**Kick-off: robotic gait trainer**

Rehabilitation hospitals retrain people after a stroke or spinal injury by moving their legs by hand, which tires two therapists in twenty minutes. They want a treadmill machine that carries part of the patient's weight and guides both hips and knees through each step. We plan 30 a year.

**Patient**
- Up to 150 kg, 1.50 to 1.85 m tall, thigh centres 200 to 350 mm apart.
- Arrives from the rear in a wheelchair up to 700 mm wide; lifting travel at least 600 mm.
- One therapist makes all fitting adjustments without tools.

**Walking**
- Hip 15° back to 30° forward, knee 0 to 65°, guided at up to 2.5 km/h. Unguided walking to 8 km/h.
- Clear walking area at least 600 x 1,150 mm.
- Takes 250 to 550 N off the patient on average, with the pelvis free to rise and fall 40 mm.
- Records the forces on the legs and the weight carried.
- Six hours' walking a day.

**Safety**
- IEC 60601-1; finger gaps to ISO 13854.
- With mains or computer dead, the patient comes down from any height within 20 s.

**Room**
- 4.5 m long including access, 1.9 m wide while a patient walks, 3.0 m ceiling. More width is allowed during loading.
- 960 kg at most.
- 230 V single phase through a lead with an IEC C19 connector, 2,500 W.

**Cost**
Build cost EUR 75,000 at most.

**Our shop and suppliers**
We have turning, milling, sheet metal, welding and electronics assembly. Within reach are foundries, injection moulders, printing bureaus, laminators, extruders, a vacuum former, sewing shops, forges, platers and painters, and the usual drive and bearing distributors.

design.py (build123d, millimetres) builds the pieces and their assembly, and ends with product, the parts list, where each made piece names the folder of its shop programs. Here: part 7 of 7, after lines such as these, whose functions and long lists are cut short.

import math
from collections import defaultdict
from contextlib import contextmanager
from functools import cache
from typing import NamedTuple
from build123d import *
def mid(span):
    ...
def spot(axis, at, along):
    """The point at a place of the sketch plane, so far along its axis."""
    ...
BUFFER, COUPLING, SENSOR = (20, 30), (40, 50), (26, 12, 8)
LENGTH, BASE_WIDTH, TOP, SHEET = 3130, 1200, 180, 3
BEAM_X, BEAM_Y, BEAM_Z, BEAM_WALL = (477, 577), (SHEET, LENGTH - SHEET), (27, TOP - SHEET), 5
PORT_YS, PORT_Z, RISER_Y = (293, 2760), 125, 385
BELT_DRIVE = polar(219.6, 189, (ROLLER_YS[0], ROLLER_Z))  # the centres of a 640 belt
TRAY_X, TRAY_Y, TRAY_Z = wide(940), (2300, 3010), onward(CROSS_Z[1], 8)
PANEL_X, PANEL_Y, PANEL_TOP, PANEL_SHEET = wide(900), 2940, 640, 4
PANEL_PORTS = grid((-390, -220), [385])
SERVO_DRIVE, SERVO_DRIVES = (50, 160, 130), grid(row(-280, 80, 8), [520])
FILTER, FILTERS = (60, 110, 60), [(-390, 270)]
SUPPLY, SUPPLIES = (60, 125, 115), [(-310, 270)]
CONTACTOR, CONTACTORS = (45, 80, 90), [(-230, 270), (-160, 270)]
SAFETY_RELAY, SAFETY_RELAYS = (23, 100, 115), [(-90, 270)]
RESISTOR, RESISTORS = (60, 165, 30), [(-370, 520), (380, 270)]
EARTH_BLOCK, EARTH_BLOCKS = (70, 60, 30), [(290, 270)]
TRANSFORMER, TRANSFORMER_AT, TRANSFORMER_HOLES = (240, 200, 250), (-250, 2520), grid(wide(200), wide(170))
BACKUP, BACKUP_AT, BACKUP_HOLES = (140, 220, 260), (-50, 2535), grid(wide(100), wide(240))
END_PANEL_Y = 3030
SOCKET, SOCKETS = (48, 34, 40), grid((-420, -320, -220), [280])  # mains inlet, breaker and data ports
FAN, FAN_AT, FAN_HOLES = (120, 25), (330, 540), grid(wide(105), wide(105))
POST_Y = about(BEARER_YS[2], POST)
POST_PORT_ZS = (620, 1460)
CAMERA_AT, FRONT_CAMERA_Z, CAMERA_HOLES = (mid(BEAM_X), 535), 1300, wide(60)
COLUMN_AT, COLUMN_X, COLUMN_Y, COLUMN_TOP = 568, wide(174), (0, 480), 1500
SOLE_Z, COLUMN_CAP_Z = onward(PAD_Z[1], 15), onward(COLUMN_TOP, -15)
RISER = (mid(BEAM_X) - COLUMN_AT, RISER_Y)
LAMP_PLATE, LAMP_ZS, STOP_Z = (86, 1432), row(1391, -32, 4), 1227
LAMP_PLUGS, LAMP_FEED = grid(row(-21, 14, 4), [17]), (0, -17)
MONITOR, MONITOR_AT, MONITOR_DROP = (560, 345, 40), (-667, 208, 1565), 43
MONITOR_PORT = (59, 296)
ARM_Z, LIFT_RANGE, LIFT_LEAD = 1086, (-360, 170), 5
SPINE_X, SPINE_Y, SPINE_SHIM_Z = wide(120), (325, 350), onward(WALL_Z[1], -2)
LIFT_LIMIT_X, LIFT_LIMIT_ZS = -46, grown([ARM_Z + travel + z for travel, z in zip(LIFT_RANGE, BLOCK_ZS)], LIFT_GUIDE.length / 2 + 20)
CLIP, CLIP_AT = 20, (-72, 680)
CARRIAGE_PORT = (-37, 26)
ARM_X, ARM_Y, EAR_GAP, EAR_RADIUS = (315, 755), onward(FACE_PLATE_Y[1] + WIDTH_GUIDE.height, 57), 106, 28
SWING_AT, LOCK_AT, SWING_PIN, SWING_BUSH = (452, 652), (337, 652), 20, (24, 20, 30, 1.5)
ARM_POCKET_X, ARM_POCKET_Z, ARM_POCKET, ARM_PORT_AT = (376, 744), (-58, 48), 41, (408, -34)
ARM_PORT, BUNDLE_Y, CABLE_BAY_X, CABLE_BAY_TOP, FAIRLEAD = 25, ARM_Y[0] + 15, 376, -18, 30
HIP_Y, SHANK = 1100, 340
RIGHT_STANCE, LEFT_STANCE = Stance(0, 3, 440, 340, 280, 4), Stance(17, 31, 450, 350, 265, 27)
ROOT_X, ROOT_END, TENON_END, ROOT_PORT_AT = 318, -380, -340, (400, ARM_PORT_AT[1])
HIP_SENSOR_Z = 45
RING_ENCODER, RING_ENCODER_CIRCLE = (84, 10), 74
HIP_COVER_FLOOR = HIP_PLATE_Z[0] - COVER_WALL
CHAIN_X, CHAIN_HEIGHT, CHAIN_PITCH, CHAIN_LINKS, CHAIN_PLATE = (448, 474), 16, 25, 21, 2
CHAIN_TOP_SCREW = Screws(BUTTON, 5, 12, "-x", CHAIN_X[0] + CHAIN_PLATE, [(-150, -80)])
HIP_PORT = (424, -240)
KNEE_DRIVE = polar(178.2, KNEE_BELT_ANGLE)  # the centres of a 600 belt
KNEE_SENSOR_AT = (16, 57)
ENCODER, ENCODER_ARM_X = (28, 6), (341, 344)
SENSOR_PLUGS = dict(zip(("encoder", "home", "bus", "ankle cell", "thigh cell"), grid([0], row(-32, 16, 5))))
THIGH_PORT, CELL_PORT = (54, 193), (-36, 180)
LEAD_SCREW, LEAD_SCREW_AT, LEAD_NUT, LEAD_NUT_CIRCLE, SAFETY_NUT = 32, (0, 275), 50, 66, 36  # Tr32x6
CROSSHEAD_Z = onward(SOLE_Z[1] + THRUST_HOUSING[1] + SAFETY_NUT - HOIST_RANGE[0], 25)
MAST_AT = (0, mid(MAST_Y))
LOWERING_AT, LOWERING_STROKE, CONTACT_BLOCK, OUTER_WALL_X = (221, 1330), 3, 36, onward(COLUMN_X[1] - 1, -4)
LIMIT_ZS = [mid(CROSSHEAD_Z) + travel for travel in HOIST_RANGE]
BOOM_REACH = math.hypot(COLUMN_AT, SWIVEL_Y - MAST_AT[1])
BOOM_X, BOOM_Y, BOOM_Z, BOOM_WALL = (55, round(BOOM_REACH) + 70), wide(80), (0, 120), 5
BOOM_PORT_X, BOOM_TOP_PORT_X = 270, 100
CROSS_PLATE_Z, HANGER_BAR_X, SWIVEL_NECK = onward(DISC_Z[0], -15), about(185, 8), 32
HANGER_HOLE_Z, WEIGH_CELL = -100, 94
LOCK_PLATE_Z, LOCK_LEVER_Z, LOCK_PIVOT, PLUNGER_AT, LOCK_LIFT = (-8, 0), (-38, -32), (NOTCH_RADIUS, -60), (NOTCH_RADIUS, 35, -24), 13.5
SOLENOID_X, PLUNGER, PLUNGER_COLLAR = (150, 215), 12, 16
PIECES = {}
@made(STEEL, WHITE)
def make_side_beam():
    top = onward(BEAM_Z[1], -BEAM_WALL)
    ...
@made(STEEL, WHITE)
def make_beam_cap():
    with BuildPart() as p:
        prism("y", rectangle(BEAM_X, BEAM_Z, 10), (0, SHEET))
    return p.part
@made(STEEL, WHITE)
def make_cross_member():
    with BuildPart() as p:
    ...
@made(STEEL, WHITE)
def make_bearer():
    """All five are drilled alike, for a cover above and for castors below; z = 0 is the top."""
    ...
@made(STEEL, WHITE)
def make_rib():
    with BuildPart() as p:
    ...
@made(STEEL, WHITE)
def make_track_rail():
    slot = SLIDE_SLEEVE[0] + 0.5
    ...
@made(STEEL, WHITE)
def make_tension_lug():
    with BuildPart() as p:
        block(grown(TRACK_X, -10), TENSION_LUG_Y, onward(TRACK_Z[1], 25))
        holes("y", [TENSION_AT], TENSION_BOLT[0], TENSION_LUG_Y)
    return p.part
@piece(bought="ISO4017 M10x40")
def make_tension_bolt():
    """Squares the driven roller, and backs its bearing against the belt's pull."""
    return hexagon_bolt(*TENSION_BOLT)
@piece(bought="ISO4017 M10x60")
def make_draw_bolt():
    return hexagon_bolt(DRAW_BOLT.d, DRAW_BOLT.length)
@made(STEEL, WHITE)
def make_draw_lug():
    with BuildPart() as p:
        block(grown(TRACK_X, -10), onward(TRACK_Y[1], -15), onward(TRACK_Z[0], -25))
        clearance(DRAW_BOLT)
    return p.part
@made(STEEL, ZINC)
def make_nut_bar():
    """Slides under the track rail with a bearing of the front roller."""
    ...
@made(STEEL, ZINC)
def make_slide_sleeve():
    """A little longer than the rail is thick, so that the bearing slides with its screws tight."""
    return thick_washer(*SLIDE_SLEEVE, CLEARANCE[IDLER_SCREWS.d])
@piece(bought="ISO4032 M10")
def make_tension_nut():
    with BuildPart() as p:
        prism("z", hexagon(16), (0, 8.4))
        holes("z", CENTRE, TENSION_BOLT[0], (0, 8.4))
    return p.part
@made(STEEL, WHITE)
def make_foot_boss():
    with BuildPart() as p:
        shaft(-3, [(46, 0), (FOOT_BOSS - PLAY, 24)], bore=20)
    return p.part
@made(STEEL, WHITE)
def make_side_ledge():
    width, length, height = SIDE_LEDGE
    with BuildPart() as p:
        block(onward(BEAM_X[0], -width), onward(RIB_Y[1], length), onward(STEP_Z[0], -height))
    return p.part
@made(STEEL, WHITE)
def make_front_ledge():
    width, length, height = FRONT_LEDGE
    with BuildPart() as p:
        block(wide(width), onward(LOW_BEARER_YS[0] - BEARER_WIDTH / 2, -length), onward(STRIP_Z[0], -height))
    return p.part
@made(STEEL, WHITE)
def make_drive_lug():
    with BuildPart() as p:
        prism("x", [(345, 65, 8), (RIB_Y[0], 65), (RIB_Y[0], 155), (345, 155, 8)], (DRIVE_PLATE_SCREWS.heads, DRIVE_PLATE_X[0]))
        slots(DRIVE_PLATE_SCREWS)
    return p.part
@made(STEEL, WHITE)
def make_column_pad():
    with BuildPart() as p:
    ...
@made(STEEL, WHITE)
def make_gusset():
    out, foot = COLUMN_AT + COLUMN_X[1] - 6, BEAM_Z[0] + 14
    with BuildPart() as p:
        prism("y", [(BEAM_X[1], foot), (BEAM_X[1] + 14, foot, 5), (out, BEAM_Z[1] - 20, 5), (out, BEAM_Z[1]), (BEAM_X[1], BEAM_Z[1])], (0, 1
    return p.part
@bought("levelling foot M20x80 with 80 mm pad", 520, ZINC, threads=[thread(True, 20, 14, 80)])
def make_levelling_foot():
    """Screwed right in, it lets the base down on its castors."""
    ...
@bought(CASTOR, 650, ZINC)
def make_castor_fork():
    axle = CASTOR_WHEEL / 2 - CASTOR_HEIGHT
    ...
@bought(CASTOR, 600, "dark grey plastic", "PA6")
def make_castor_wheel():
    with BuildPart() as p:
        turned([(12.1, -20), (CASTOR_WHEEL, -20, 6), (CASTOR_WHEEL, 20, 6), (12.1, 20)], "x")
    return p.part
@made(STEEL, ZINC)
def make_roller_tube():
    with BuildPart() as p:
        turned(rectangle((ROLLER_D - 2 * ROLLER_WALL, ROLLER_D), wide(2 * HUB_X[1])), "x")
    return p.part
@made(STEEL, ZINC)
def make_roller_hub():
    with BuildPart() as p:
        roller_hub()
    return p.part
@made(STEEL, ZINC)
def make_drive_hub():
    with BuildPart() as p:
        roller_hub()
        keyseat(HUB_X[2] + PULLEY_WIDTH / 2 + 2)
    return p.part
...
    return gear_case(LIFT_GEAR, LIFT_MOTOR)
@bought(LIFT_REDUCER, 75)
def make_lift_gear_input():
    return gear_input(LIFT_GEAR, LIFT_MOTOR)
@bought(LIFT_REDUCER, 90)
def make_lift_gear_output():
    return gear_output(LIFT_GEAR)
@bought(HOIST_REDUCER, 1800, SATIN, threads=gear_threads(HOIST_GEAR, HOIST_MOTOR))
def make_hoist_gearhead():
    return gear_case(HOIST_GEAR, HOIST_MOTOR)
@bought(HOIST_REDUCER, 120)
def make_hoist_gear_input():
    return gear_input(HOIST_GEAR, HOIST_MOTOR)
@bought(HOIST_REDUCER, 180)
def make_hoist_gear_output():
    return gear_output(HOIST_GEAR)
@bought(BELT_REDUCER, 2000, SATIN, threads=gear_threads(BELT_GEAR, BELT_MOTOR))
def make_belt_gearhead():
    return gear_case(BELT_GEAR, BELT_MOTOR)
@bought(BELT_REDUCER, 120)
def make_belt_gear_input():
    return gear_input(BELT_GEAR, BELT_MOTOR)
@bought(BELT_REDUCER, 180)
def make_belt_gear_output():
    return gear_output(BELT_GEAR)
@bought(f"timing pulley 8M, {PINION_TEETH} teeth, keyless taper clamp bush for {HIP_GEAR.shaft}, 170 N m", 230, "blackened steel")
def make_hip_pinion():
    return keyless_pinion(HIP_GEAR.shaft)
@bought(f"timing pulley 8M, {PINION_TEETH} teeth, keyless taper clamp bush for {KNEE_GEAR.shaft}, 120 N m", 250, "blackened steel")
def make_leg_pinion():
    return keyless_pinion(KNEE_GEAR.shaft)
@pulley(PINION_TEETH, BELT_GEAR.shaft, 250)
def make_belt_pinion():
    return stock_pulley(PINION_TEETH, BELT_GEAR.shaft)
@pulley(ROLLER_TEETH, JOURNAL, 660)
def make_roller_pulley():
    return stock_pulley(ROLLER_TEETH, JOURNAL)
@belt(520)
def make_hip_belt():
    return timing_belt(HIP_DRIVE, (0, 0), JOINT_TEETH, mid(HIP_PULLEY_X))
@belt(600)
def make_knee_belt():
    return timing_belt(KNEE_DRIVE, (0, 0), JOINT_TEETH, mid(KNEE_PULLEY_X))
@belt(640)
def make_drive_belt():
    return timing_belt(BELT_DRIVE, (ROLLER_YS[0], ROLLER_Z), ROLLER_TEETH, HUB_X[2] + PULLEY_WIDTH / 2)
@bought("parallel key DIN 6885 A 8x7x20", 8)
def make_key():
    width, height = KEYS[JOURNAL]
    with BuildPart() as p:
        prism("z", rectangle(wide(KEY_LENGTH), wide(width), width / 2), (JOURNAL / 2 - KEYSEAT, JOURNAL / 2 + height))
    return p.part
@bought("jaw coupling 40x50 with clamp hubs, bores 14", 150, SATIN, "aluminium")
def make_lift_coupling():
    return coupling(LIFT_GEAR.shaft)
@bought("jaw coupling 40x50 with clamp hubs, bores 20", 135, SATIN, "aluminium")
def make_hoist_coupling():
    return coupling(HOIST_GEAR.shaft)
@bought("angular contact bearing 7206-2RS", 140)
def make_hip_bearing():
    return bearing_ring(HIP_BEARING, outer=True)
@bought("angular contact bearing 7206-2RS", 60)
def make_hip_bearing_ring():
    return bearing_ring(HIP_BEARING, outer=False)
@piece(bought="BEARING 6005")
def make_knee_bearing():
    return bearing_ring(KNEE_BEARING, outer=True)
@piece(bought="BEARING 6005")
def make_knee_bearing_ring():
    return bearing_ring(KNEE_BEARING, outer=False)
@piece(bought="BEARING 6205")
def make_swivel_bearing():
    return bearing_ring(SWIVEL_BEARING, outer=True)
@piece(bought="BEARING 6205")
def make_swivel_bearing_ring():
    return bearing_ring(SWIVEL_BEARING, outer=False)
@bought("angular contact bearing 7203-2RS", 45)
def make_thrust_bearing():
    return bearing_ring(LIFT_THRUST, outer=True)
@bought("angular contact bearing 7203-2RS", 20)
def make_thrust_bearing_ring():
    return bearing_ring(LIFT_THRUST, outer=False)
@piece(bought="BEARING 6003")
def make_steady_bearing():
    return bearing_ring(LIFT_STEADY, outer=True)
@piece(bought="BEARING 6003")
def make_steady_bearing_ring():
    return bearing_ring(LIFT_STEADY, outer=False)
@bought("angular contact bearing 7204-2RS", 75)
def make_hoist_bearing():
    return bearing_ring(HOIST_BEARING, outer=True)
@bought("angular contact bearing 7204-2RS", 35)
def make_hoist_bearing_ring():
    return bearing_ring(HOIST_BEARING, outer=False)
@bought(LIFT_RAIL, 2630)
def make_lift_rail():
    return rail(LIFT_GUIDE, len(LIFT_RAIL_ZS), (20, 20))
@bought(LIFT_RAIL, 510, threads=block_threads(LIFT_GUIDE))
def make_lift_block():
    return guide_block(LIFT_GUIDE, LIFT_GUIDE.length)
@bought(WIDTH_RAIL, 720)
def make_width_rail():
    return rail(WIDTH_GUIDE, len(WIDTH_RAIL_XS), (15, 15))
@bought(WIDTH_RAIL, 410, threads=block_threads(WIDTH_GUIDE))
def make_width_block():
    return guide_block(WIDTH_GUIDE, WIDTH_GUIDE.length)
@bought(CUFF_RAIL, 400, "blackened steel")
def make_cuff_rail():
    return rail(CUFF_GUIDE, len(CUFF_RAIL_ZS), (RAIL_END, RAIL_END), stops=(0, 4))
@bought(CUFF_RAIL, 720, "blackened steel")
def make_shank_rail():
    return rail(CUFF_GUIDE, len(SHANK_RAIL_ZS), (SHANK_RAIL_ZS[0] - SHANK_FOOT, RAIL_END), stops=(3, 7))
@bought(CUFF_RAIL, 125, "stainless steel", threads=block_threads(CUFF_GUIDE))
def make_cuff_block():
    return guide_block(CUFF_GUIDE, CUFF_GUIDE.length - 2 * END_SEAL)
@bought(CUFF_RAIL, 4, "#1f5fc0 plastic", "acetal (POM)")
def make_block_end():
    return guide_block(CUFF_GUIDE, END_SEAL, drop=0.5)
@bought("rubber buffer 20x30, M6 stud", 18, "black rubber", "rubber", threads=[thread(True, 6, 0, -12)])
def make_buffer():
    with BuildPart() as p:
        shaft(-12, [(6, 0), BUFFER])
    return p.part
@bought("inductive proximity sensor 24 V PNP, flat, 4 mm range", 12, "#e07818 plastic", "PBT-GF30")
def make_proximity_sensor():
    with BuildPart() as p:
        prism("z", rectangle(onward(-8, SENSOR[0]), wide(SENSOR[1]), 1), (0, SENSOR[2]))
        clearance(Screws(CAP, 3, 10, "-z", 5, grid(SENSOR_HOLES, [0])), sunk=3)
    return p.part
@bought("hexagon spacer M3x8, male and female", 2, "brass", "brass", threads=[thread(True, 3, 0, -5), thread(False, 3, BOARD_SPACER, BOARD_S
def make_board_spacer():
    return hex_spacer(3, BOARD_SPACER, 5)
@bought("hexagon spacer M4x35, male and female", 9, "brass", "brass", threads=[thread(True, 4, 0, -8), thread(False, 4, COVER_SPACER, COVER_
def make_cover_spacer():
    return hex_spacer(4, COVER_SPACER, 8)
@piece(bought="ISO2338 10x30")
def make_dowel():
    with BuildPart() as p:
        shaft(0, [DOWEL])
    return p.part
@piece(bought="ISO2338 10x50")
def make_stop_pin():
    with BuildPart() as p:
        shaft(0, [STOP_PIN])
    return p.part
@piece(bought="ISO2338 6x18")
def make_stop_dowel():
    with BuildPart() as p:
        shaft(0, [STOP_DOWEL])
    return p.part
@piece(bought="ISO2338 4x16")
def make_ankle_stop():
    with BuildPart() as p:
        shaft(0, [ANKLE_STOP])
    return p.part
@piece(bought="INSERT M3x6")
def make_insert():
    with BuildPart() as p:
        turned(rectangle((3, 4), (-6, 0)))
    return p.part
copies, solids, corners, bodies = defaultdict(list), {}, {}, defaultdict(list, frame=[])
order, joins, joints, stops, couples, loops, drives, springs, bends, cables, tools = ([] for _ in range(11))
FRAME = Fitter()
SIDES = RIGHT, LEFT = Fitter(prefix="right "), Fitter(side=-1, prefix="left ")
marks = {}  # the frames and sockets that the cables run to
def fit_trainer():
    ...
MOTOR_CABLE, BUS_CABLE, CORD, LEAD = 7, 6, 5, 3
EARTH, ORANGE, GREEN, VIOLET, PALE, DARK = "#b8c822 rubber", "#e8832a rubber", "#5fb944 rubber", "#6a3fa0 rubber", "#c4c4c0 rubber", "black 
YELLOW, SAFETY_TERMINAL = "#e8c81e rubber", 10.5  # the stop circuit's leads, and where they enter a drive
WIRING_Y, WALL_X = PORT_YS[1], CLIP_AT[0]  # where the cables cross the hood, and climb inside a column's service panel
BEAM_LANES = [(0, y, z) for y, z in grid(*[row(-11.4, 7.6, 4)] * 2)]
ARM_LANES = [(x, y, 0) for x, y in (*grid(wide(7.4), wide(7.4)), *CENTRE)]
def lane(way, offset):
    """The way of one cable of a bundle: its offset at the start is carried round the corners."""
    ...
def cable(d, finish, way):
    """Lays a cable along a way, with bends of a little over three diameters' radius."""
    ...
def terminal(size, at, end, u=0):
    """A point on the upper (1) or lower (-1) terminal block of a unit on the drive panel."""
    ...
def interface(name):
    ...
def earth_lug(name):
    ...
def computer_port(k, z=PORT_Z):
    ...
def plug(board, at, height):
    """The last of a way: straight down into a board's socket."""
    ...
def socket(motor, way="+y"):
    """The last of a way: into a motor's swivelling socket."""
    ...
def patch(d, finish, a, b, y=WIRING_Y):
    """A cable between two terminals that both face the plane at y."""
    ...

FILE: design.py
def wire_hood():
    (inlet, _), (breaker, _), (data, z) = SOCKETS
    back, behind, window, over = END_PANEL_Y + SHEET - SOCKET[2], PANEL_Y + 25, PANEL_PORTS[0][1], PANEL_TOP + 20
    primary, motors, controls = (Vector(TRANSFORMER_AT[0] + u, TRANSFORMER_AT[1] + 20, TRAY_Z[1] + TRANSFORMER[2] - 15) for u in (-50, 55, 10))
    mains = terminal(FILTER, *FILTERS, 1)
    patch(MOTOR_CABLE, DARK, (inlet, back, z), (breaker - 12, back, z), behind)
    patch(LEAD, EARTH, (inlet - 12, back, z), earth_lug("mains"), behind + 8)
    patch(LEAD, EARTH, earth_lug("panel"), earth_lug("end panel"), behind + 8)
    patch(LEAD, EARTH, terminal(EARTH_BLOCK, *EARTH_BLOCKS, -1, 24), earth_lug("base"), WIRING_Y + 60)
    bond, hood = terminal(EARTH_BLOCK, *EARTH_BLOCKS, 1), earth_lug("hood")
    cable(LEAD, EARTH, FRAME.via(bond, bond - (0, 600, 0), hood - (120, 0, 0), hood))  # long enough to lift the hood off
    cable(MOTOR_CABLE, DARK, FRAME.via((breaker + 12, back, z), (breaker + 12, behind, z), (mains.X, behind, window), (mains.X, WIRING_Y, window), (mains.X, WIRING_Y, mains.Z), mains))
    cable(CORD, PALE, FRAME.via((data, back, z), (data, behind, z), (data, behind, window), (data, WIRING_Y - 50, window), computer_port(0) + (0, 65, 0), computer_port(0)))
    patch(MOTOR_CABLE, DARK, terminal(FILTER, *FILTERS, -1), primary, WIRING_Y - 60)
    patch(MOTOR_CABLE, DARK, motors, terminal(CONTACTOR, CONTACTORS[0], -1), WIRING_Y - 60)
    charger, to_supply, to_hoist = (Vector(BACKUP_AT[0] + u, BACKUP_AT[1] + BACKUP[1] / 2, TRAY_Z[1] + BACKUP[2] - v) for u, v in ((-40, 20), (-40, 70), (40, 20)))
    patch(MOTOR_CABLE, DARK, controls, charger, WIRING_Y - 75)
    patch(CORD, DARK, to_supply, terminal(SUPPLY, *SUPPLIES, -1), WIRING_Y - 85)
    patch(MOTOR_CABLE, DARK, to_hoist, terminal(SERVO_DRIVE, SERVO_DRIVES[-1], 1, -16), WIRING_Y - 70)
    patch(MOTOR_CABLE, DARK, *[terminal(CONTACTOR, at, 1) for at in CONTACTORS], WIRING_Y + 45)
    patch(MOTOR_CABLE, DARK, terminal(CONTACTOR, CONTACTORS[1], -1), terminal(SERVO_DRIVE, SERVO_DRIVES[0], 1, -16))
    patch(CORD, DARK, terminal(SUPPLY, *SUPPLIES, 1, -18), terminal(SERVO_DRIVE, SERVO_DRIVES[0], 1, -6), WIRING_Y - 20)
    for this, following in zip(SERVO_DRIVES, SERVO_DRIVES[1:]):
        logic, ethercat, power, safety = (CORD, DARK, 1, 6, 0), (CORD, VIOLET, -1, 16, 18), (MOTOR_CABLE, DARK, 1, 16, 10), (LEAD, YELLOW, 1, SAFETY_TERMINAL, 5)
        for d, finish, end, u, y in (logic, ethercat) if following == SERVO_DRIVES[-1] else (logic, ethercat, power, safety):
            patch(d, finish, terminal(SERVO_DRIVE, this, end, u), terminal(SERVO_DRIVE, following, end, -u), WIRING_Y + y)
    patch(CORD, VIOLET, computer_port(1), terminal(SERVO_DRIVE, SERVO_DRIVES[0], -1, -16), WIRING_Y - 30)
    for resistor, drive, u in zip(RESISTORS, (SERVO_DRIVES[0], SERVO_DRIVES[-1]), (0, 7)):  # the belt's and the hoist's
        patch(CORD, PALE, terminal(RESISTOR, resistor, 1), terminal(SERVO_DRIVE, drive, 1), WIRING_Y - 10)
        patch(LEAD, YELLOW, terminal(SAFETY_RELAY, *SAFETY_RELAYS, 1, u), terminal(SERVO_DRIVE, drive, 1, -SAFETY_TERMINAL), WIRING_Y - 28)
    for u, end, y in ((-6, computer_port(2), -40), (6, interface("supply"), 20), (18, terminal(SAFETY_RELAY, *SAFETY_RELAYS, 1, -4), 30)):
        patch(CORD, DARK, terminal(SUPPLY, *SUPPLIES, 1, u), end, WIRING_Y + y)
    for at, u in zip(CONTACTORS, (-2, -6)):
        patch(LEAD, DARK, terminal(SAFETY_RELAY, *SAFETY_RELAYS, -1, u), terminal(CONTACTOR, at, -1, 14), WIRING_Y + 25 - u)
    patch(LEAD, DARK, terminal(SAFETY_RELAY, *SAFETY_RELAYS, 1, 4), interface("safety"), WIRING_Y + 35)
    patch(MOTOR_CABLE, PALE, computer_port(3), interface("computer"), WIRING_Y - 40)
    fan, (x, z) = interface("fan"), FAN_AT
    cable(LEAD, DARK, FRAME.via(fan, (fan.X, WIRING_Y - 10, fan.Z), (fan.X, WIRING_Y - 10, over), (x, END_PANEL_Y - 12, over), (x, END_PANEL_Y - 12, z + FAN[0] / 2)))
    for k, u, z, end in ((4, -6, POST_PORT_ZS[1], 12), (5, 6, POST_PORT_ZS[1], 12), (6, 0, FRONT_CAMERA_Z, 0)):
        port, y = computer_port(k), mid(POST_Y)
        cable(CORD, DARK, FRAME.via(port, port + (0, 45, 0), (u, WIRING_Y - 40, over), (u, behind, over), (u, behind + 40, POST_PORT_ZS[0]), (u, y, POST_PORT_ZS[0]), (u, y, z), (u, POST_Y[0] - end, z)))


def beam_feed(side):
    """Gives a function that leads one more cable from the hood along the side beam, and up into the column."""
    lanes, x = iter(BEAM_LANES), mid(BEAM_X)
    trunk = side.via((0, WIRING_Y, PORT_Z), (x + 23, WIRING_Y, PORT_Z), (x + 23, 800, PORT_Z), (x, 650, PORT_Z), (x, RISER_Y, PORT_Z), (x, RISER_Y, SOLE_Z[1] + 20))

    def feed(source):
        (_, (_, y, z)), *way = lane(trunk, next(lanes))
        source = computer_port(source, z) if isinstance(source, int) else source
        return FRAME.via(source, (source.X, y, source.Z), (source.X, y, z)) + way
    return feed


def wire_leg(side, feed, hip_drive, knee_drive):
    hip, housing, knee, shank, ankle, cuff, board, links = (marks[side.prefix + name] for name in ("hip", "housing", "knee", "shank", "ankle", "cuff", "sensor board", "chain"))
    column, lift, beam = side.at(Pos(COLUMN_AT, 0)), side.on("lift", Pos(COLUMN_AT, 0, ARM_Z)), side.on("width", Pos(0, 0, ARM_Z))
    (port_x, port_z), (arm_x, arm_z), pocket, shaft_x = CARRIAGE_PORT, ARM_PORT_AT, BUNDLE_Y, -41.5
    # From the clip the bundle hangs in a loop that follows the lift. A second loop rolls in the beam's pocket, for width and swing.
    arm = column.via((*RISER, 262), (*RISER, 275), (WALL_X, 366, 320), (WALL_X, 290, 400), *[spot("y", CLIP_AT, y) for y in (290, 370)], (WALL_X, 370, 420), (shaft_x, 452, 420))
    arm += lift.via((shaft_x, 452, port_z), (shaft_x, 483, port_z), (port_x, 495, port_z), (port_x, pocket, port_z))
    arm += beam.via((675, pocket, port_z), (675, pocket, arm_z), (arm_x, pocket, arm_z), (arm_x, ARM_Y[1] + 4, arm_z))
    arm += hip.via(*[spot("y", ROOT_PORT_AT, y) for y in (SWING_AT[1] + 8 - HIP_Y, TENON_END + 10)])
    sources = (knee_drive, interface(side.prefix + "leg"), hip_drive, hip_drive + (8, 0, 0), hip_drive - (8, 0, 0))
    to_knee, bus, to_hip, to_encoder, to_home = [feed(source) + lane(arm, offset)[1:] for source, offset in zip(sources, ARM_LANES)]
    cable(MOTOR_CABLE, ORANGE, to_hip[:-1] + hip.via((ROOT_PORT_AT[0] + 3, TENON_END + 6, arm_z + 3), (432, -310, arm_z - 3)) + socket(side.prefix + "hip motor", "-x"))
    cable(CORD, PALE, to_encoder + hip.via((428, -280, -24), (431, -88, -24), (433, -64, 0), (433, -RING_ENCODER[0] / 2, 0)))
    cable(LEAD, PALE, to_home + hip.via((423, -280, -22), (423, -84, -22), (422, -72, 55), (418, 34, 55), (393, 34, HIP_SENSOR_Z), (393, 18, HIP_SENSOR_Z)))

    def down_the_chain(shift):
        x, (y, z) = mid(CHAIN_X) + shift, THIGH_PORT
        way = hip.via((HIP_PORT[0] + shift, HIP_PORT[1], HIP_COVER_FLOOR), (x, -190, -68), (x, CHAIN_TOP_SCREW.spots[0][0], -68))
        way += [corner for link in links for corner in link.via((CHAIN_PITCH / 2, 0, shift))]
        return way + housing.via((x, 0, 122), (x, 0, 152), (x, y, z + shift))

    (y, z), motor = THIGH_PORT, socket(side.prefix + "knee motor", "+z")
    cable(MOTOR_CABLE, GREEN, to_knee + down_the_chain(4.5) + housing.via((328, y, z + 4.5), (328, KNEE_DRIVE[0], 250)) + motor)
    cable(BUS_CABLE, GREEN, bus + down_the_chain(-3) + housing.via((320, y, z - 3)) + plug(board, SENSOR_PLUGS["bus"], 27))
    for name, way in (
            ("encoder", housing.via((347, ENCODER[0] / 2, 0), (347, 26, 0), (345, 26, 125), (328, 26, 160))),
            ("home", housing.via((405, 34, KNEE_SENSOR_AT[1]), (405, 56, KNEE_SENSOR_AT[1]), (345, 56, 70), (345, 34, 125), (328, 30, 175))),
            ("thigh cell", cuff.via((229, -24, 0), (229, -50, 0), (236, -52, -120)) + housing.via((268, -42, CELL_PORT[1] - 30), (272, *CELL_PORT), (328, *CELL_PORT))),
            ("ankle cell", ankle.via((228, 0, 24), (228, 0, 66)) + shank.via((304, -16, 80 - SHANK), (304, -16, -170)) + knee.via((300, -30, -30)) + housing.via((300, -25, 50), (320, -25, 200)))):
        cable(LEAD, DARK, way + plug(board, SENSOR_PLUGS[name], 20))


def wire_hoist(column, feed, drive):
    boom, hanger, mast = marks["boom"], marks["hanger"], FRAME.on("hoist", Pos(COLUMN_AT, 0))
    cable(MOTOR_CABLE, ORANGE, feed(drive) + column.via((WALL_X, 366, 290), (-76, LEAD_SCREW_AT[1], 380)) + socket("hoist motor"))
    for name, z in zip(("lower limit", "upper limit"), LIMIT_ZS):
        cable(LEAD, DARK, feed(interface(name)) + column.via((-67, 360, 262), (-67, 321, 266), (-67, 321, z), (-18, 321, z)))
    (y, z), contacts = LOWERING_AT, OUTER_WALL_X[0] - CONTACT_BLOCK
    cable(CORD, YELLOW, feed(drive + (8, 0, 0)) + column.via((WALL_X, 366, 305), (WALL_X, y, 345), (WALL_X, y, z), (contacts, y, z)))
    # A loose coil on the sole plate follows the mast.
    up = column.via((WALL_X, 366, 250), *[(*at, 232) for at in ((WALL_X, 300), (WALL_X, 110), (0, 30), (70, 110), (50, 210), (-40, 200), MAST_AT)])
    up += mast.via((*MAST_AT, CROSSHEAD_Z[0])) + boom.via((BOOM_REACH, 0, mid(BOOM_Z)), (BOOM_PORT_X, 0, mid(BOOM_Z)))
    cable(LEAD, DARK, feed(interface("lock")) + up + boom.via((BOOM_PORT_X, 0, PLUNGER_AT[2]), (BOOM_PORT_X, *PLUNGER_AT[1:]), (SOLENOID_X[1], *PLUNGER_AT[1:])))
    for name, way in (("right cell", 1), ("left cell", -1)):
        y, over, z = 2 * way, BOOM_Z[1] + 45, HANGER_HOLE_Z - 62
        through_shaft = boom.via((BOOM_TOP_PORT_X, y, mid(BOOM_Z)), (BOOM_TOP_PORT_X, y, over), (0, y, over))
        through_shaft += boom._replace(body=hanger.body).via((0, y, HANGER_HOLE_Z))
        cable(LEAD, DARK, feed(interface(name)) + lane(up, (4 * way, 0, 0)) + through_shaft
              + hanger.via((150 * way, 0, -80), (150 * way, 0, z), (way * (mid(HANGER_BAR_X) - 10), 0, z)))


def wire_controls(column, feed):
    board = marks["lamp board"]

    def climb(y):
        return column.via((WALL_X, 366, 270), (WALL_X, y, 290), (WALL_X, y, 1150))

    cable(BUS_CABLE, PALE, feed(interface("lamps")) + climb(270) + plug(board, LAMP_FEED, 40))
    for z, at in zip(LAMP_ZS, LAMP_PLUGS):
        cable(LEAD, DARK, column.via((0, 30, z), (0, 80, z)) + plug(board, at, 60))
    cable(CORD, YELLOW, feed(terminal(SAFETY_RELAY, *SAFETY_RELAYS, -1, 4)) + climb(230) + column.via((0, 110, STOP_Z), (0, 49, STOP_Z)))
    for port, v in ((8, -3), (9, 3)):
        x, y, z = MONITOR_PORT[0], MONITOR_PORT[1] + v, COLUMN_TOP + 25
        cable(CORD, DARK, feed(port) + climb(250 + v) + column.via((x, y, 1240), (x, y, z), (-MONITOR_AT[0] - COLUMN_AT, y, z)))


def lay_cables():
    wire_hood()
    outputs = [terminal(SERVO_DRIVE, at, -1) for at in SERVO_DRIVES]
    for side, (hip_drive, knee_drive, lift_drive, last_drive) in zip(SIDES, (outputs[4:], outputs[3::-1])):
        feed, column = beam_feed(side), side.at(Pos(COLUMN_AT, 0))
        wire_leg(side, feed, hip_drive, knee_drive)
        cable(MOTOR_CABLE, ORANGE, feed(lift_drive) + socket(side.prefix + "lift motor", "+x"))
        lower, upper = (column.via((-56, SPINE_Y[1] + 4, z - 20), (LIFT_LIMIT_X - SENSOR[1] / 2, SPINE_Y[1] + 4, z)) for z in LIFT_LIMIT_ZS)
        cable(LEAD, DARK, feed(lift_drive + (8, 0, 0)) + column.via((-56, SPINE_Y[1] + 4, 262)) + lower)
        cable(LEAD, DARK, lower[1:] + column.via((-56, SPINE_Y[1] + 4, LIFT_LIMIT_ZS[0] + 20)) + upper)
        cable(CORD, DARK, feed(side.hand(10, 7))[:-2] + side.via((*CAMERA_AT, PORT_Z + 20), (*CAMERA_AT, TOP)))
        bond = feed(terminal(EARTH_BLOCK, *EARTH_BLOCKS, -1, side.hand(8, -24))) + column.via((-64, 364, 244), (-64, 300, 244), (-54, 190, 244))
        cable(LEAD, EARTH, bond + FRAME.via(earth_lug(side.prefix + "column") + (0, 0, 25), earth_lug(side.prefix + "column")))
        if side is RIGHT:
            wire_hoist(column, feed, last_drive)
        else:
            wire_controls(column, feed)
            cable(MOTOR_CABLE, ORANGE, feed(last_drive)[:-2] + side.via((mid(BEAM_X), PORT_YS[0], PORT_Z), (300, PORT_YS[0], PORT_Z), (100, 380, BELT_DRIVE[1])) + socket("belt motor"))



GAIT = [(20, 5), (12, 14), (-2, 10), (-13, 10), (6, 58), (24, 42)]  # hip and knee flexion at each sixth of a stride
SINK = (62, 42, 38)  # how far the spring hangers are drawn out, through one step
STRIDE_SECONDS, STRIDE_TURN = 2.4, 1300


def walk():
    kept = {side.prefix + "thigh length": 0 for side in SIDES}
    scenes = [{"move": {"hoist": 110, "float": SINK[-1], "right lift": 15, "left lift": 35, **kept}, "seconds": 2.2, "light": True}]
    for k in range(2 * len(GAIT) + 1):
        move = {"belt": STRIDE_TURN * (k + 1) / len(GAIT), "float": SINK[k % len(SINK)], **kept}
        for side, stance, phase in ((RIGHT, RIGHT_STANCE, 3), (LEFT, LEFT_STANCE, 0)):
            hip, knee = GAIT[(k + phase) % len(GAIT)]
            move |= {side.prefix + "hip": hip - stance.hip, side.prefix + "knee": knee - stance.knee}
        scenes.append({"move": move, "seconds": STRIDE_SECONDS / len(GAIT), "steady": True})
    return scenes


if __name__ == "__main__":
    fit_trainer()
    lay_cables()
    assembly = Compound(children=[
        *copies["Side beam"],  # Side beam
        *copies["Beam cap"],  # Beam cap
        *copies["Cross member"],  # Cross member
        *copies["Bearer"],  # Bearer
        *copies["Rib"],  # Rib
        *copies["Track rail"],  # Track rail
        *copies["Tension lug"],  # Tension lug
        *copies["Tension bolt"],  # Tension bolt
        *copies["Draw bolt"],  # Draw bolt
        *copies["Draw lug"],  # Draw lug
        *copies["Nut bar"],  # Nut bar
        *copies["Slide sleeve"],  # Slide sleeve
        *copies["Tension nut"],  # Tension nut
        *copies["Foot boss"],  # Foot boss
        *copies["Side ledge"],  # Side ledge
        *copies["Front ledge"],  # Front ledge
        *copies["Drive lug"],  # Drive lug
        *copies["Column pad"],  # Column pad
        *copies["Gusset"],  # Gusset
        *copies["Levelling foot"],  # Levelling foot
        *copies["Castor fork"],  # Castor fork
        *copies["Castor wheel"],  # Castor wheel
        *copies["Roller tube"],  # Roller tube
        *copies["Roller hub"],  # Roller hub
        *copies["Drive hub"],  # Drive hub
        *copies["Pillow block"],  # Pillow block
        *copies["Pillow insert"],  # Pillow insert
        *copies["Absorber"],  # Absorber
        *copies["Deck"],  # Deck
        *copies["Slider sheet"],  # Slider sheet
        *copies["Walking belt"],  # Walking belt
        *copies["Drive plate"],  # Drive plate
        *copies["Right side strip"],  # Right side strip
        *copies["Left side strip"],  # Left side strip
        *copies["Front strip"],  # Front strip
        *copies["Front cover"],  # Front cover
        *copies["Entrance plate"],  # Entrance plate
        *copies["Right side cover"],  # Right side cover
        *copies["Left side cover"],  # Left side cover
        *copies["Ramp"],  # Ramp
        *copies["Ramp rib"],  # Ramp rib
        *copies["Ramp kerb"],  # Ramp kerb
        *copies["Hood"],  # Hood
        *copies["Hood side"],  # Hood side
        *copies["Hood rail"],  # Hood rail
        *copies["End panel"],  # End panel
        *copies["Tray"],  # Tray
        *copies["Drive panel"],  # Drive panel
        *copies["Earth stud"],  # Earth stud
        *copies["Panel grommet"],  # Panel grommet
        *copies["Long grommet"],  # Long grommet
        *copies["Blind grommet"],  # Blind grommet
        *copies["Cap plug"],  # Cap plug
        *copies["Beam grommet"],  # Beam grommet
        *copies["Servo drive"],  # Servo drive
        *copies["Mains filter"],  # Mains filter
        *copies["Power supply"],  # Power supply
        *copies["Contactor"],  # Contactor
        *copies["Safety relay"],  # Safety relay
        *copies["Braking resistor"],  # Braking resistor
        *copies["Earth block"],  # Earth block
        *copies["Transformer"],  # Transformer
        *copies["Computer"],  # Computer
        *copies["Backup supply"],  # Backup supply
        *copies["Mains inlet"],  # Mains inlet
        *copies["Breaker"],  # Breaker
        *copies["Data ports"],  # Data ports
        *copies["Fan"],  # Fan
        *copies["Interface board"],  # Interface board
        *copies["Lamp board"],  # Lamp board
        *copies["Sensor board"],  # Sensor board
        *copies["Screen post"],  # Screen post
        *copies["Post cap"],  # Post cap
        *copies["Post foot"],  # Post foot
        *copies["Screen plate"],  # Screen plate
        *copies["Patient screen"],  # Patient screen
        *copies["Patient screen face"],  # Patient screen face
        *copies["Monitor"],  # Monitor
        *copies["Monitor face"],  # Monitor face
        *copies["Monitor mount"],  # Monitor mount
        *copies["Keyboard"],  # Keyboard
        *copies["Camera"],  # Camera
        *copies["Right sole plate"],  # Right sole plate
        *copies["Left sole plate"],  # Left sole plate
        *copies["Corner post"],  # Corner post
        *copies["Outer wall"],  # Outer wall
        *copies["Rescue wall"],  # Rescue wall
        *copies["Rear wall"],  # Rear wall
        *copies["Lamp wall"],  # Lamp wall
        *copies["Jamb"],  # Jamb
        *copies["Service panel"],  # Service panel
        *copies["Right column cap"],  # Right column cap
        *copies["Left column cap"],  # Left column cap
        *copies["Lamp plate"],  # Lamp plate
        *copies["Lamp holder"],  # Lamp holder
        *copies["Lamp nut"],  # Lamp nut
        *copies["Green lamp"],  # Green lamp
        *copies["Amber lamp"],  # Amber lamp
        *copies["Red lamp"],  # Red lamp
        *copies["Stop switch"],  # Stop switch
        *copies["Stop mushroom"],  # Stop mushroom
        *copies["Stop contacts"],  # Stop contacts
        *copies["Lowering switch"],  # Lowering switch
        *copies["Lowering button"],  # Lowering button
        *copies["Lowering contacts"],  # Lowering contacts
        *copies["Brake knob"],  # Brake knob
        *copies["Spine"],  # Spine
        *copies["Spine shim"],  # Spine shim
        *copies["Cable clip"],  # Cable clip
        *copies["Spiral wrap"],  # Spiral wrap
        *copies["Thrust bracket"],  # Thrust bracket
        *copies["Steady bracket"],  # Steady bracket
        *copies["Lift motor bracket"],  # Lift motor bracket
        *copies["Slot strip"],  # Slot strip
        *copies["Right brush"],  # Right brush
        *copies["Left brush"],  # Left brush
        *copies["Ball screw"],  # Ball screw
        *copies["Ball nut"],  # Ball nut
        *copies["Lock nut"],  # Lock nut
        *copies["Right carriage"],  # Right carriage
        *copies["Left carriage"],  # Left carriage
        *copies["Nut plate"],  # Nut plate
        *copies["Right face plate"],  # Right face plate
        *copies["Left face plate"],  # Left face plate
        *copies["Clamp jaw"],  # Clamp jaw
        *copies["Anvil"],  # Anvil
        *copies["Clamp spindle"],  # Clamp spindle
        *copies["Clamp lever"],  # Clamp lever
        *copies["Ball knob"],  # Ball knob
        *copies["Right carriage cover"],  # Right carriage cover
        *copies["Left carriage cover"],  # Left carriage cover
        *copies["Right width beam"],  # Right width beam
        *copies["Left width beam"],  # Left width beam
        *copies["Swing pin"],  # Swing pin
        *copies["Swing bush"],  # Swing bush
        *copies["Swing knob"],  # Swing knob
        *copies["Bearing shelf"],  # Bearing shelf
        *copies["Mast bush"],  # Mast bush
        *copies["Bush sleeve"],  # Bush sleeve
        *copies["Mast"],  # Mast
        *copies["Mast foot"],  # Mast foot
        *copies["Mast head"],  # Mast head
        *copies["Crosshead"],  # Crosshead
        *copies["Thrust housing"],  # Thrust housing
        *copies["Lead screw"],  # Lead screw
        *copies["Lead nut"],  # Lead nut
        *copies["Pillar"],  # Pillar
        *copies["Hoist motor plate"],  # Hoist motor plate
        *copies["Boom foot"],  # Boom foot
        *copies["Boom"],  # Boom
        *copies["Boom cap"],  # Boom cap
        *copies["Boom flange"],  # Boom flange
        *copies["Swivel block"],  # Swivel block
        *copies["Swivel shaft"],  # Swivel shaft
        *copies["Swivel washer"],  # Swivel washer
        *copies["Swivel spacer"],  # Swivel spacer
        *copies["Notched disc"],  # Notched disc
        *copies["Cross plate"],  # Cross plate
        *copies["Hanger bar"],  # Hanger bar
        *copies["Weighing cell"],  # Weighing cell
        *copies["Hanger case"],  # Hanger case
        *copies["Hanger rod"],  # Hanger rod
        *copies["Lock plate"],  # Lock plate
        *copies["Lock pivot"],  # Lock pivot
        *copies["Lock lever"],  # Lock lever
        *copies["Lock roller"],  # Lock roller
        *copies["Roller spacer"],  # Roller spacer
        *copies["Roller washer"],  # Roller washer
        *copies["Roller nut"],  # Roller nut
        *copies["Solenoid"],  # Solenoid
        *copies["Plunger"],  # Plunger
        *copies["Lock spring"],  # Lock spring
        *copies["Harness"],  # Harness
        *copies["Harness ring"],  # Harness ring
        *copies["Right root block"],  # Right root block
        *copies["Left root block"],  # Left root block
        *copies["Right inner hip plate"],  # Right inner hip plate
        *copies["Left inner hip plate"],  # Left inner hip plate
        *copies["Hip drive plate"],  # Hip drive plate
        *copies["Right outer hip plate"],  # Right outer hip plate
        *copies["Left outer hip plate"],  # Left outer hip plate
        *copies["Right bridge"],  # Right bridge
        *copies["Left bridge"],  # Left bridge
        *copies["Hip shaft"],  # Hip shaft
        *copies["Right thigh link"],  # Right thigh link
        *copies["Left thigh link"],  # Left thigh link
        *copies["Hip stop"],  # Hip stop
        *copies["Hip pulley"],  # Hip pulley
        *copies["Locking ring"],  # Locking ring
        *copies["Slot washer"],  # Slot washer
        *copies["Hip shim"],  # Hip shim
        *copies["Hip encoder"],  # Hip encoder
        *copies["Hip encoder ring"],  # Hip encoder ring
        *copies["Right handrail"],  # Right handrail
        *copies["Left handrail"],  # Left handrail
        *copies["Handrail end"],  # Handrail end
        *copies["Handrail post"],  # Handrail post
        *copies["Right belt cover"],  # Right belt cover
        *copies["Left belt cover"],  # Left belt cover
        *copies["Right top cover"],  # Right top cover
        *copies["Left top cover"],  # Left top cover
        *copies["Right outer cover"],  # Right outer cover
        *copies["Left outer cover"],  # Left outer cover
        *copies["Right nose cover"],  # Right nose cover
        *copies["Left nose cover"],  # Left nose cover
        *copies["Chain hanger"],  # Chain hanger
        *copies["Chain post"],  # Chain post
        *copies["Chain link"],  # Chain link
        *copies["Chain head"],  # Chain head
        *copies["Chain tail"],  # Chain tail
        *copies["Right knee plate"],  # Right knee plate
        *copies["Left knee plate"],  # Left knee plate
        *copies["Right gib plate"],  # Right gib plate
        *copies["Left gib plate"],  # Left gib plate
        *copies["Right knee motor plate"],  # Right knee motor plate
        *copies["Left knee motor plate"],  # Left knee motor plate
        *copies["Thigh knob"],  # Thigh knob
        *copies["Thumb screw"],  # Thumb screw
        *copies["Gas spring"],  # Gas spring
        *copies["Gas spring rod"],  # Gas spring rod
        *copies["Grommet"],  # Grommet
        *copies["Right knee yoke"],  # Right knee yoke
        *copies["Left knee yoke"],  # Left knee yoke
        *copies["Knee pin"],  # Knee pin
        *copies["Knee spacer"],  # Knee spacer
        *copies["End washer"],  # End washer
        *copies["Shim"],  # Shim
        *copies["Knee pulley"],  # Knee pulley
        *copies["Knee stop"],  # Knee stop
        *copies["Encoder arm"],  # Encoder arm
        *copies["Knee encoder"],  # Knee encoder
        *copies["Encoder magnet"],  # Encoder magnet
        *copies["Right inner thigh cover"],  # Right inner thigh cover
        *copies["Left inner thigh cover"],  # Left inner thigh cover
        *copies["Right outer thigh cover"],  # Right outer thigh cover
        *copies["Left outer thigh cover"],  # Left outer thigh cover
        *copies["Motor cap"],  # Motor cap
        *copies["Cuff post"],  # Cuff post
        *copies["Cuff bar"],  # Cuff bar
        *copies["Cuff bracket"],  # Cuff bracket
        *copies["Cuff cell"],  # Cuff cell
        *copies["Cuff plate"],  # Cuff plate
        *copies["Washer"],  # Washer
        *copies["Buckle"],  # Buckle
        *copies["Thigh shell"],  # Thigh shell
        *copies["Thigh pad"],  # Thigh pad
        *copies["Thigh strap"],  # Thigh strap
        *copies["Ankle shell"],  # Ankle shell
        *copies["Ankle pad"],  # Ankle pad
        *copies["Ankle strap"],  # Ankle strap
        *copies["Foot strap"],  # Foot strap
        *copies["Heel strap"],  # Heel strap
        *copies["Shank bar"],  # Shank bar
        *copies["Shank lug"],  # Shank lug
        *copies["Index screw"],  # Index screw
        *copies["Foot lifter"],  # Foot lifter
        *copies["Toe cord"],  # Toe cord
        *copies["Toe strap"],  # Toe strap
        *copies["Ankle block"],  # Ankle block
        *copies["Ankle bush"],  # Ankle bush
        *copies["Ankle rod"],  # Ankle rod
        *copies["Rod tie"],  # Rod tie
        *copies["Ankle plate"],  # Ankle plate
        *copies["Ankle hub"],  # Ankle hub
        *copies["Keeper"],  # Keeper
        *copies["Pivot bush"],  # Pivot bush
        *copies["Leg motor"],  # Leg motor
        *copies["Leg rotor"],  # Leg rotor
        *copies["Lift motor"],  # Lift motor
        *copies["Lift rotor"],  # Lift rotor
        *copies["Hoist motor"],  # Hoist motor
        *copies["Hoist rotor"],  # Hoist rotor
        *copies["Belt motor"],  # Belt motor
        *copies["Belt rotor"],  # Belt rotor
        *copies["Hip gearhead"],  # Hip gearhead
        *copies["Hip gear input"],  # Hip gear input
        *copies["Hip gear output"],  # Hip gear output
        *copies["Knee gearhead"],  # Knee gearhead
        *copies["Knee gear input"],  # Knee gear input
        *copies["Knee gear output"],  # Knee gear output
        *copies["Lift gearhead"],  # Lift gearhead
        *copies["Lift gear input"],  # Lift gear input
        *copies["Lift gear output"],  # Lift gear output
        *copies["Hoist gearhead"],  # Hoist gearhead
        *copies["Hoist gear input"],  # Hoist gear input
        *copies["Hoist gear output"],  # Hoist gear output
        *copies["Belt gearhead"],  # Belt gearhead
        *copies["Belt gear input"],  # Belt gear input
        *copies["Belt gear output"],  # Belt gear output
        *copies["Hip pinion"],  # Hip pinion
        *copies["Leg pinion"],  # Leg pinion
        *copies["Belt pinion"],  # Belt pinion
        *copies["Roller pulley"],  # Roller pulley
        *copies["Hip belt"],  # Hip belt
        *copies["Knee belt"],  # Knee belt
        *copies["Drive belt"],  # Drive belt
        *copies["Key"],  # Key
        *copies["Lift coupling"],  # Lift coupling
        *copies["Hoist coupling"],  # Hoist coupling
        *copies["Hip bearing"],  # Hip bearing
        *copies["Hip bearing ring"],  # Hip bearing ring
        *copies["Knee bearing"],  # Knee bearing
        *copies["Knee bearing ring"],  # Knee bearing ring
        *copies["Swivel bearing"],  # Swivel bearing
        *copies["Swivel bearing ring"],  # Swivel bearing ring
        *copies["Thrust bearing"],  # Thrust bearing
        *copies["Thrust bearing ring"],  # Thrust bearing ring
        *copies["Steady bearing"],  # Steady bearing
        *copies["Steady bearing ring"],  # Steady bearing ring
        *copies["Hoist bearing"],  # Hoist bearing
        *copies["Hoist bearing ring"],  # Hoist bearing ring
        *copies["Lift rail"],  # Lift rail
        *copies["Lift block"],  # Lift block
        *copies["Width rail"],  # Width rail
        *copies["Width block"],  # Width block
        *copies["Cuff rail"],  # Cuff rail
        *copies["Shank rail"],  # Shank rail
        *copies["Cuff block"],  # Cuff block
        *copies["Block end"],  # Block end
        *copies["Buffer"],  # Buffer
        *copies["Proximity sensor"],  # Proximity sensor
        *copies["Board spacer"],  # Board spacer
        *copies["Cover spacer"],  # Cover spacer
        *copies["Dowel"],  # Dowel
        *copies["Stop pin"],  # Stop pin
        *copies["Stop dowel"],  # Stop dowel
        *copies["Ankle stop"],  # Ankle stop
        *copies["Insert"],  # Insert
        *copies["Cap screw M6x12"],  # Cap screw M6x12
        *copies["Cap screw M8x20"],  # Cap screw M8x20
        *copies["Countersunk screw M6x20"],  # Countersunk screw M6x20
        *copies["Set screw M5x8"],  # Set screw M5x8
        *copies["Set screw M5x5"],  # Set screw M5x5
        *copies["Cap screw M10x30"],  # Cap screw M10x30
        *copies["Cap screw M10x55"],  # Cap screw M10x55
        *copies["Countersunk screw M8x45"],  # Countersunk screw M8x45
        *copies["Button screw M5x10"],  # Button screw M5x10
        *copies["Button screw M5x16"],  # Button screw M5x16
        *copies["Button screw M3x10"],  # Button screw M3x10
        *copies["Countersunk screw M6x16"],  # Countersunk screw M6x16
        *copies["Countersunk screw M6x12"],  # Countersunk screw M6x12
        *copies["Button screw M4x12"],  # Button screw M4x12
        *copies["Button screw M6x12"],  # Button screw M6x12
        *copies["Button screw M4x8"],  # Button screw M4x8
        *copies["Cap screw M3x6"],  # Cap screw M3x6
        *copies["Button screw M3x6"],  # Button screw M3x6
        *copies["Button screw M3x30"],  # Button screw M3x30
        *copies["Cap screw M6x25"],  # Cap screw M6x25
        *copies["Button screw M5x8"],  # Button screw M5x8
        *copies["Cap screw M8x40"],  # Cap screw M8x40
        *copies["Cap screw M6x20"],  # Cap screw M6x20
        *copies["Cap screw M8x130"],  # Cap screw M8x130
        *copies["Cap screw M6x16"],  # Cap screw M6x16
        *copies["Cap screw M5x25"],  # Cap screw M5x25
        *copies["Countersunk screw M10x45"],  # Countersunk screw M10x45
        *copies["Cap screw M5x20"],  # Cap screw M5x20
        *copies["Countersunk screw M5x16"],  # Countersunk screw M5x16
        *copies["Cap screw M3x10"],  # Cap screw M3x10
        *copies["Countersunk screw M8x30"],  # Countersunk screw M8x30
        *copies["Cap screw M12x30"],  # Cap screw M12x30
        *copies["Cap screw M8x25"],  # Cap screw M8x25
        *copies["Cap screw M12x40"],  # Cap screw M12x40
        *copies["Cap screw M5x12"],  # Cap screw M5x12
        *copies["Cap screw M3x16"],  # Cap screw M3x16
        *copies["Countersunk screw M8x25"],  # Countersunk screw M8x25
        *copies["Button screw M6x20"],  # Button screw M6x20
        *copies["Cap screw M4x12"],  # Cap screw M4x12
        *copies["Button screw M8x20"],  # Button screw M8x20
        *copies["Countersunk screw M3x8"],  # Countersunk screw M3x8
        *copies["Cap screw M4x16"],  # Cap screw M4x16
        *copies["Cap screw M4x20"],  # Cap screw M4x20
        *copies["Cap screw M5x16"],  # Cap screw M5x16
        *copies["Button screw M4x16"],  # Button screw M4x16
        *copies["Countersunk screw M6x30"],  # Countersunk screw M6x30
        *copies["Button screw M6x16"],  # Button screw M6x16
        *copies["Cap screw M4x10"],  # Cap screw M4x10
        *copies["Cap screw M4x45"],  # Cap screw M4x45
        *copies["Button screw M5x12"],  # Button screw M5x12
        *copies["Cap screw M5x60"],  # Cap screw M5x60
        *copies["Cap screw M12x45"],  # Cap screw M12x45
        *copies["Cap screw M6x40"],  # Cap screw M6x40
        *copies["Cap screw M12x35"],  # Cap screw M12x35
        *copies["Cap screw M8x35"],  # Cap screw M8x35
    ])

    product = {
        "name": "Robotic gait rehabilitation trainer",
        "yearly": 30,
        "pieces": PIECES,
        "bodies": bodies,
        "joins": joins,
        "joints": joints,
        "stops": stops,
        "couples": couples,
        "loops": loops,
        "springs": springs,
        "bends": bends,
        "drives": drives,
        "tools": tools,
        # Rails. Mains: inlet, 16 A breaker, filter, 2500 VA isolation transformer; earth goes to a stud of its own on the drive panel.
        #   From the panel, bonding leads go to studs on the base, the hood, the end panel and both columns.
        #   230 V 11 A isolated: through two contactors in series to the drives of belt, lifts and legs, and unswitched to the backup supply.
        #   230 V 4 A from the backup supply, which has a battery: the hoist's drive (600 W when it lifts 150 kg) and the 24 V supply.
        #   24 V 10 A: drive logic and brakes 3 A, computer with both screens 5 A, safety relay and contactors 0.5 A, interface board 1.3 A.
        #   5 V 0.1 A: from the regulators of the interface and sensor boards, for load cells and knee encoders; USB for the cameras.
        # Motors. Each has a drive (10 A, 28 A peak) and one hybrid cable for phases, brake and encoder. From the left: belt (22 A peak),
        #   left lift (5 A), knee and hip (8 A), right hip, knee and lift, hoist (18 A). Belt and hoist have braking resistors. EtherCAT links the drives.
        # Hip encoder, hip home sensor and the lifts' limit sensors: their own leads to their drives. Knee encoder and both cuff cells: leads to
        #   the leg's sensor board, which reads them and sends by RS-485, with the knee's home signal, through the interface board to the computer.
        #   A lift stops going down when its ankle's cell feels 150 N along the shank, whatever the leg's length.
        # Interface board: weighing cells, hoist limits, swivel solenoid, fan, the safety relay's signal contact, and the lamp board.
        # Stop button: two channels to the safety relay. Its yellow leads to all eight drives carry quick stop, which opens at once so that belt
        #   and legs brake together, and both safe-torque-off channels and the brakes' 24 V, which open with both contactors 0.5 s later.
        # Lowering button: its own cord to the hoist's drive. While held, it feeds that drive's safe-torque-off inputs and brake, and its
        #   jog-down input: the patient comes down at 50 mm/s without mains or computer, and after a stop.
        "cables": cables,
        "order": order,
        "show": walk(),
        "carries": [{"on": ["Weighing cell-1", "Weighing cell-2"], "newtons": 1500}, {"on": ["Ramp-1"], "newtons": 2000}, {"on": ["Right handrail-1"], "newtons": 500},
                    *[{"on": [name], "newtons": 1500} for name in ("Deck-1", "Entrance plate-1", "Front strip-1")]],
        "spec": {"grams": 960000, "volts": 230, "watts": 2500},
    }
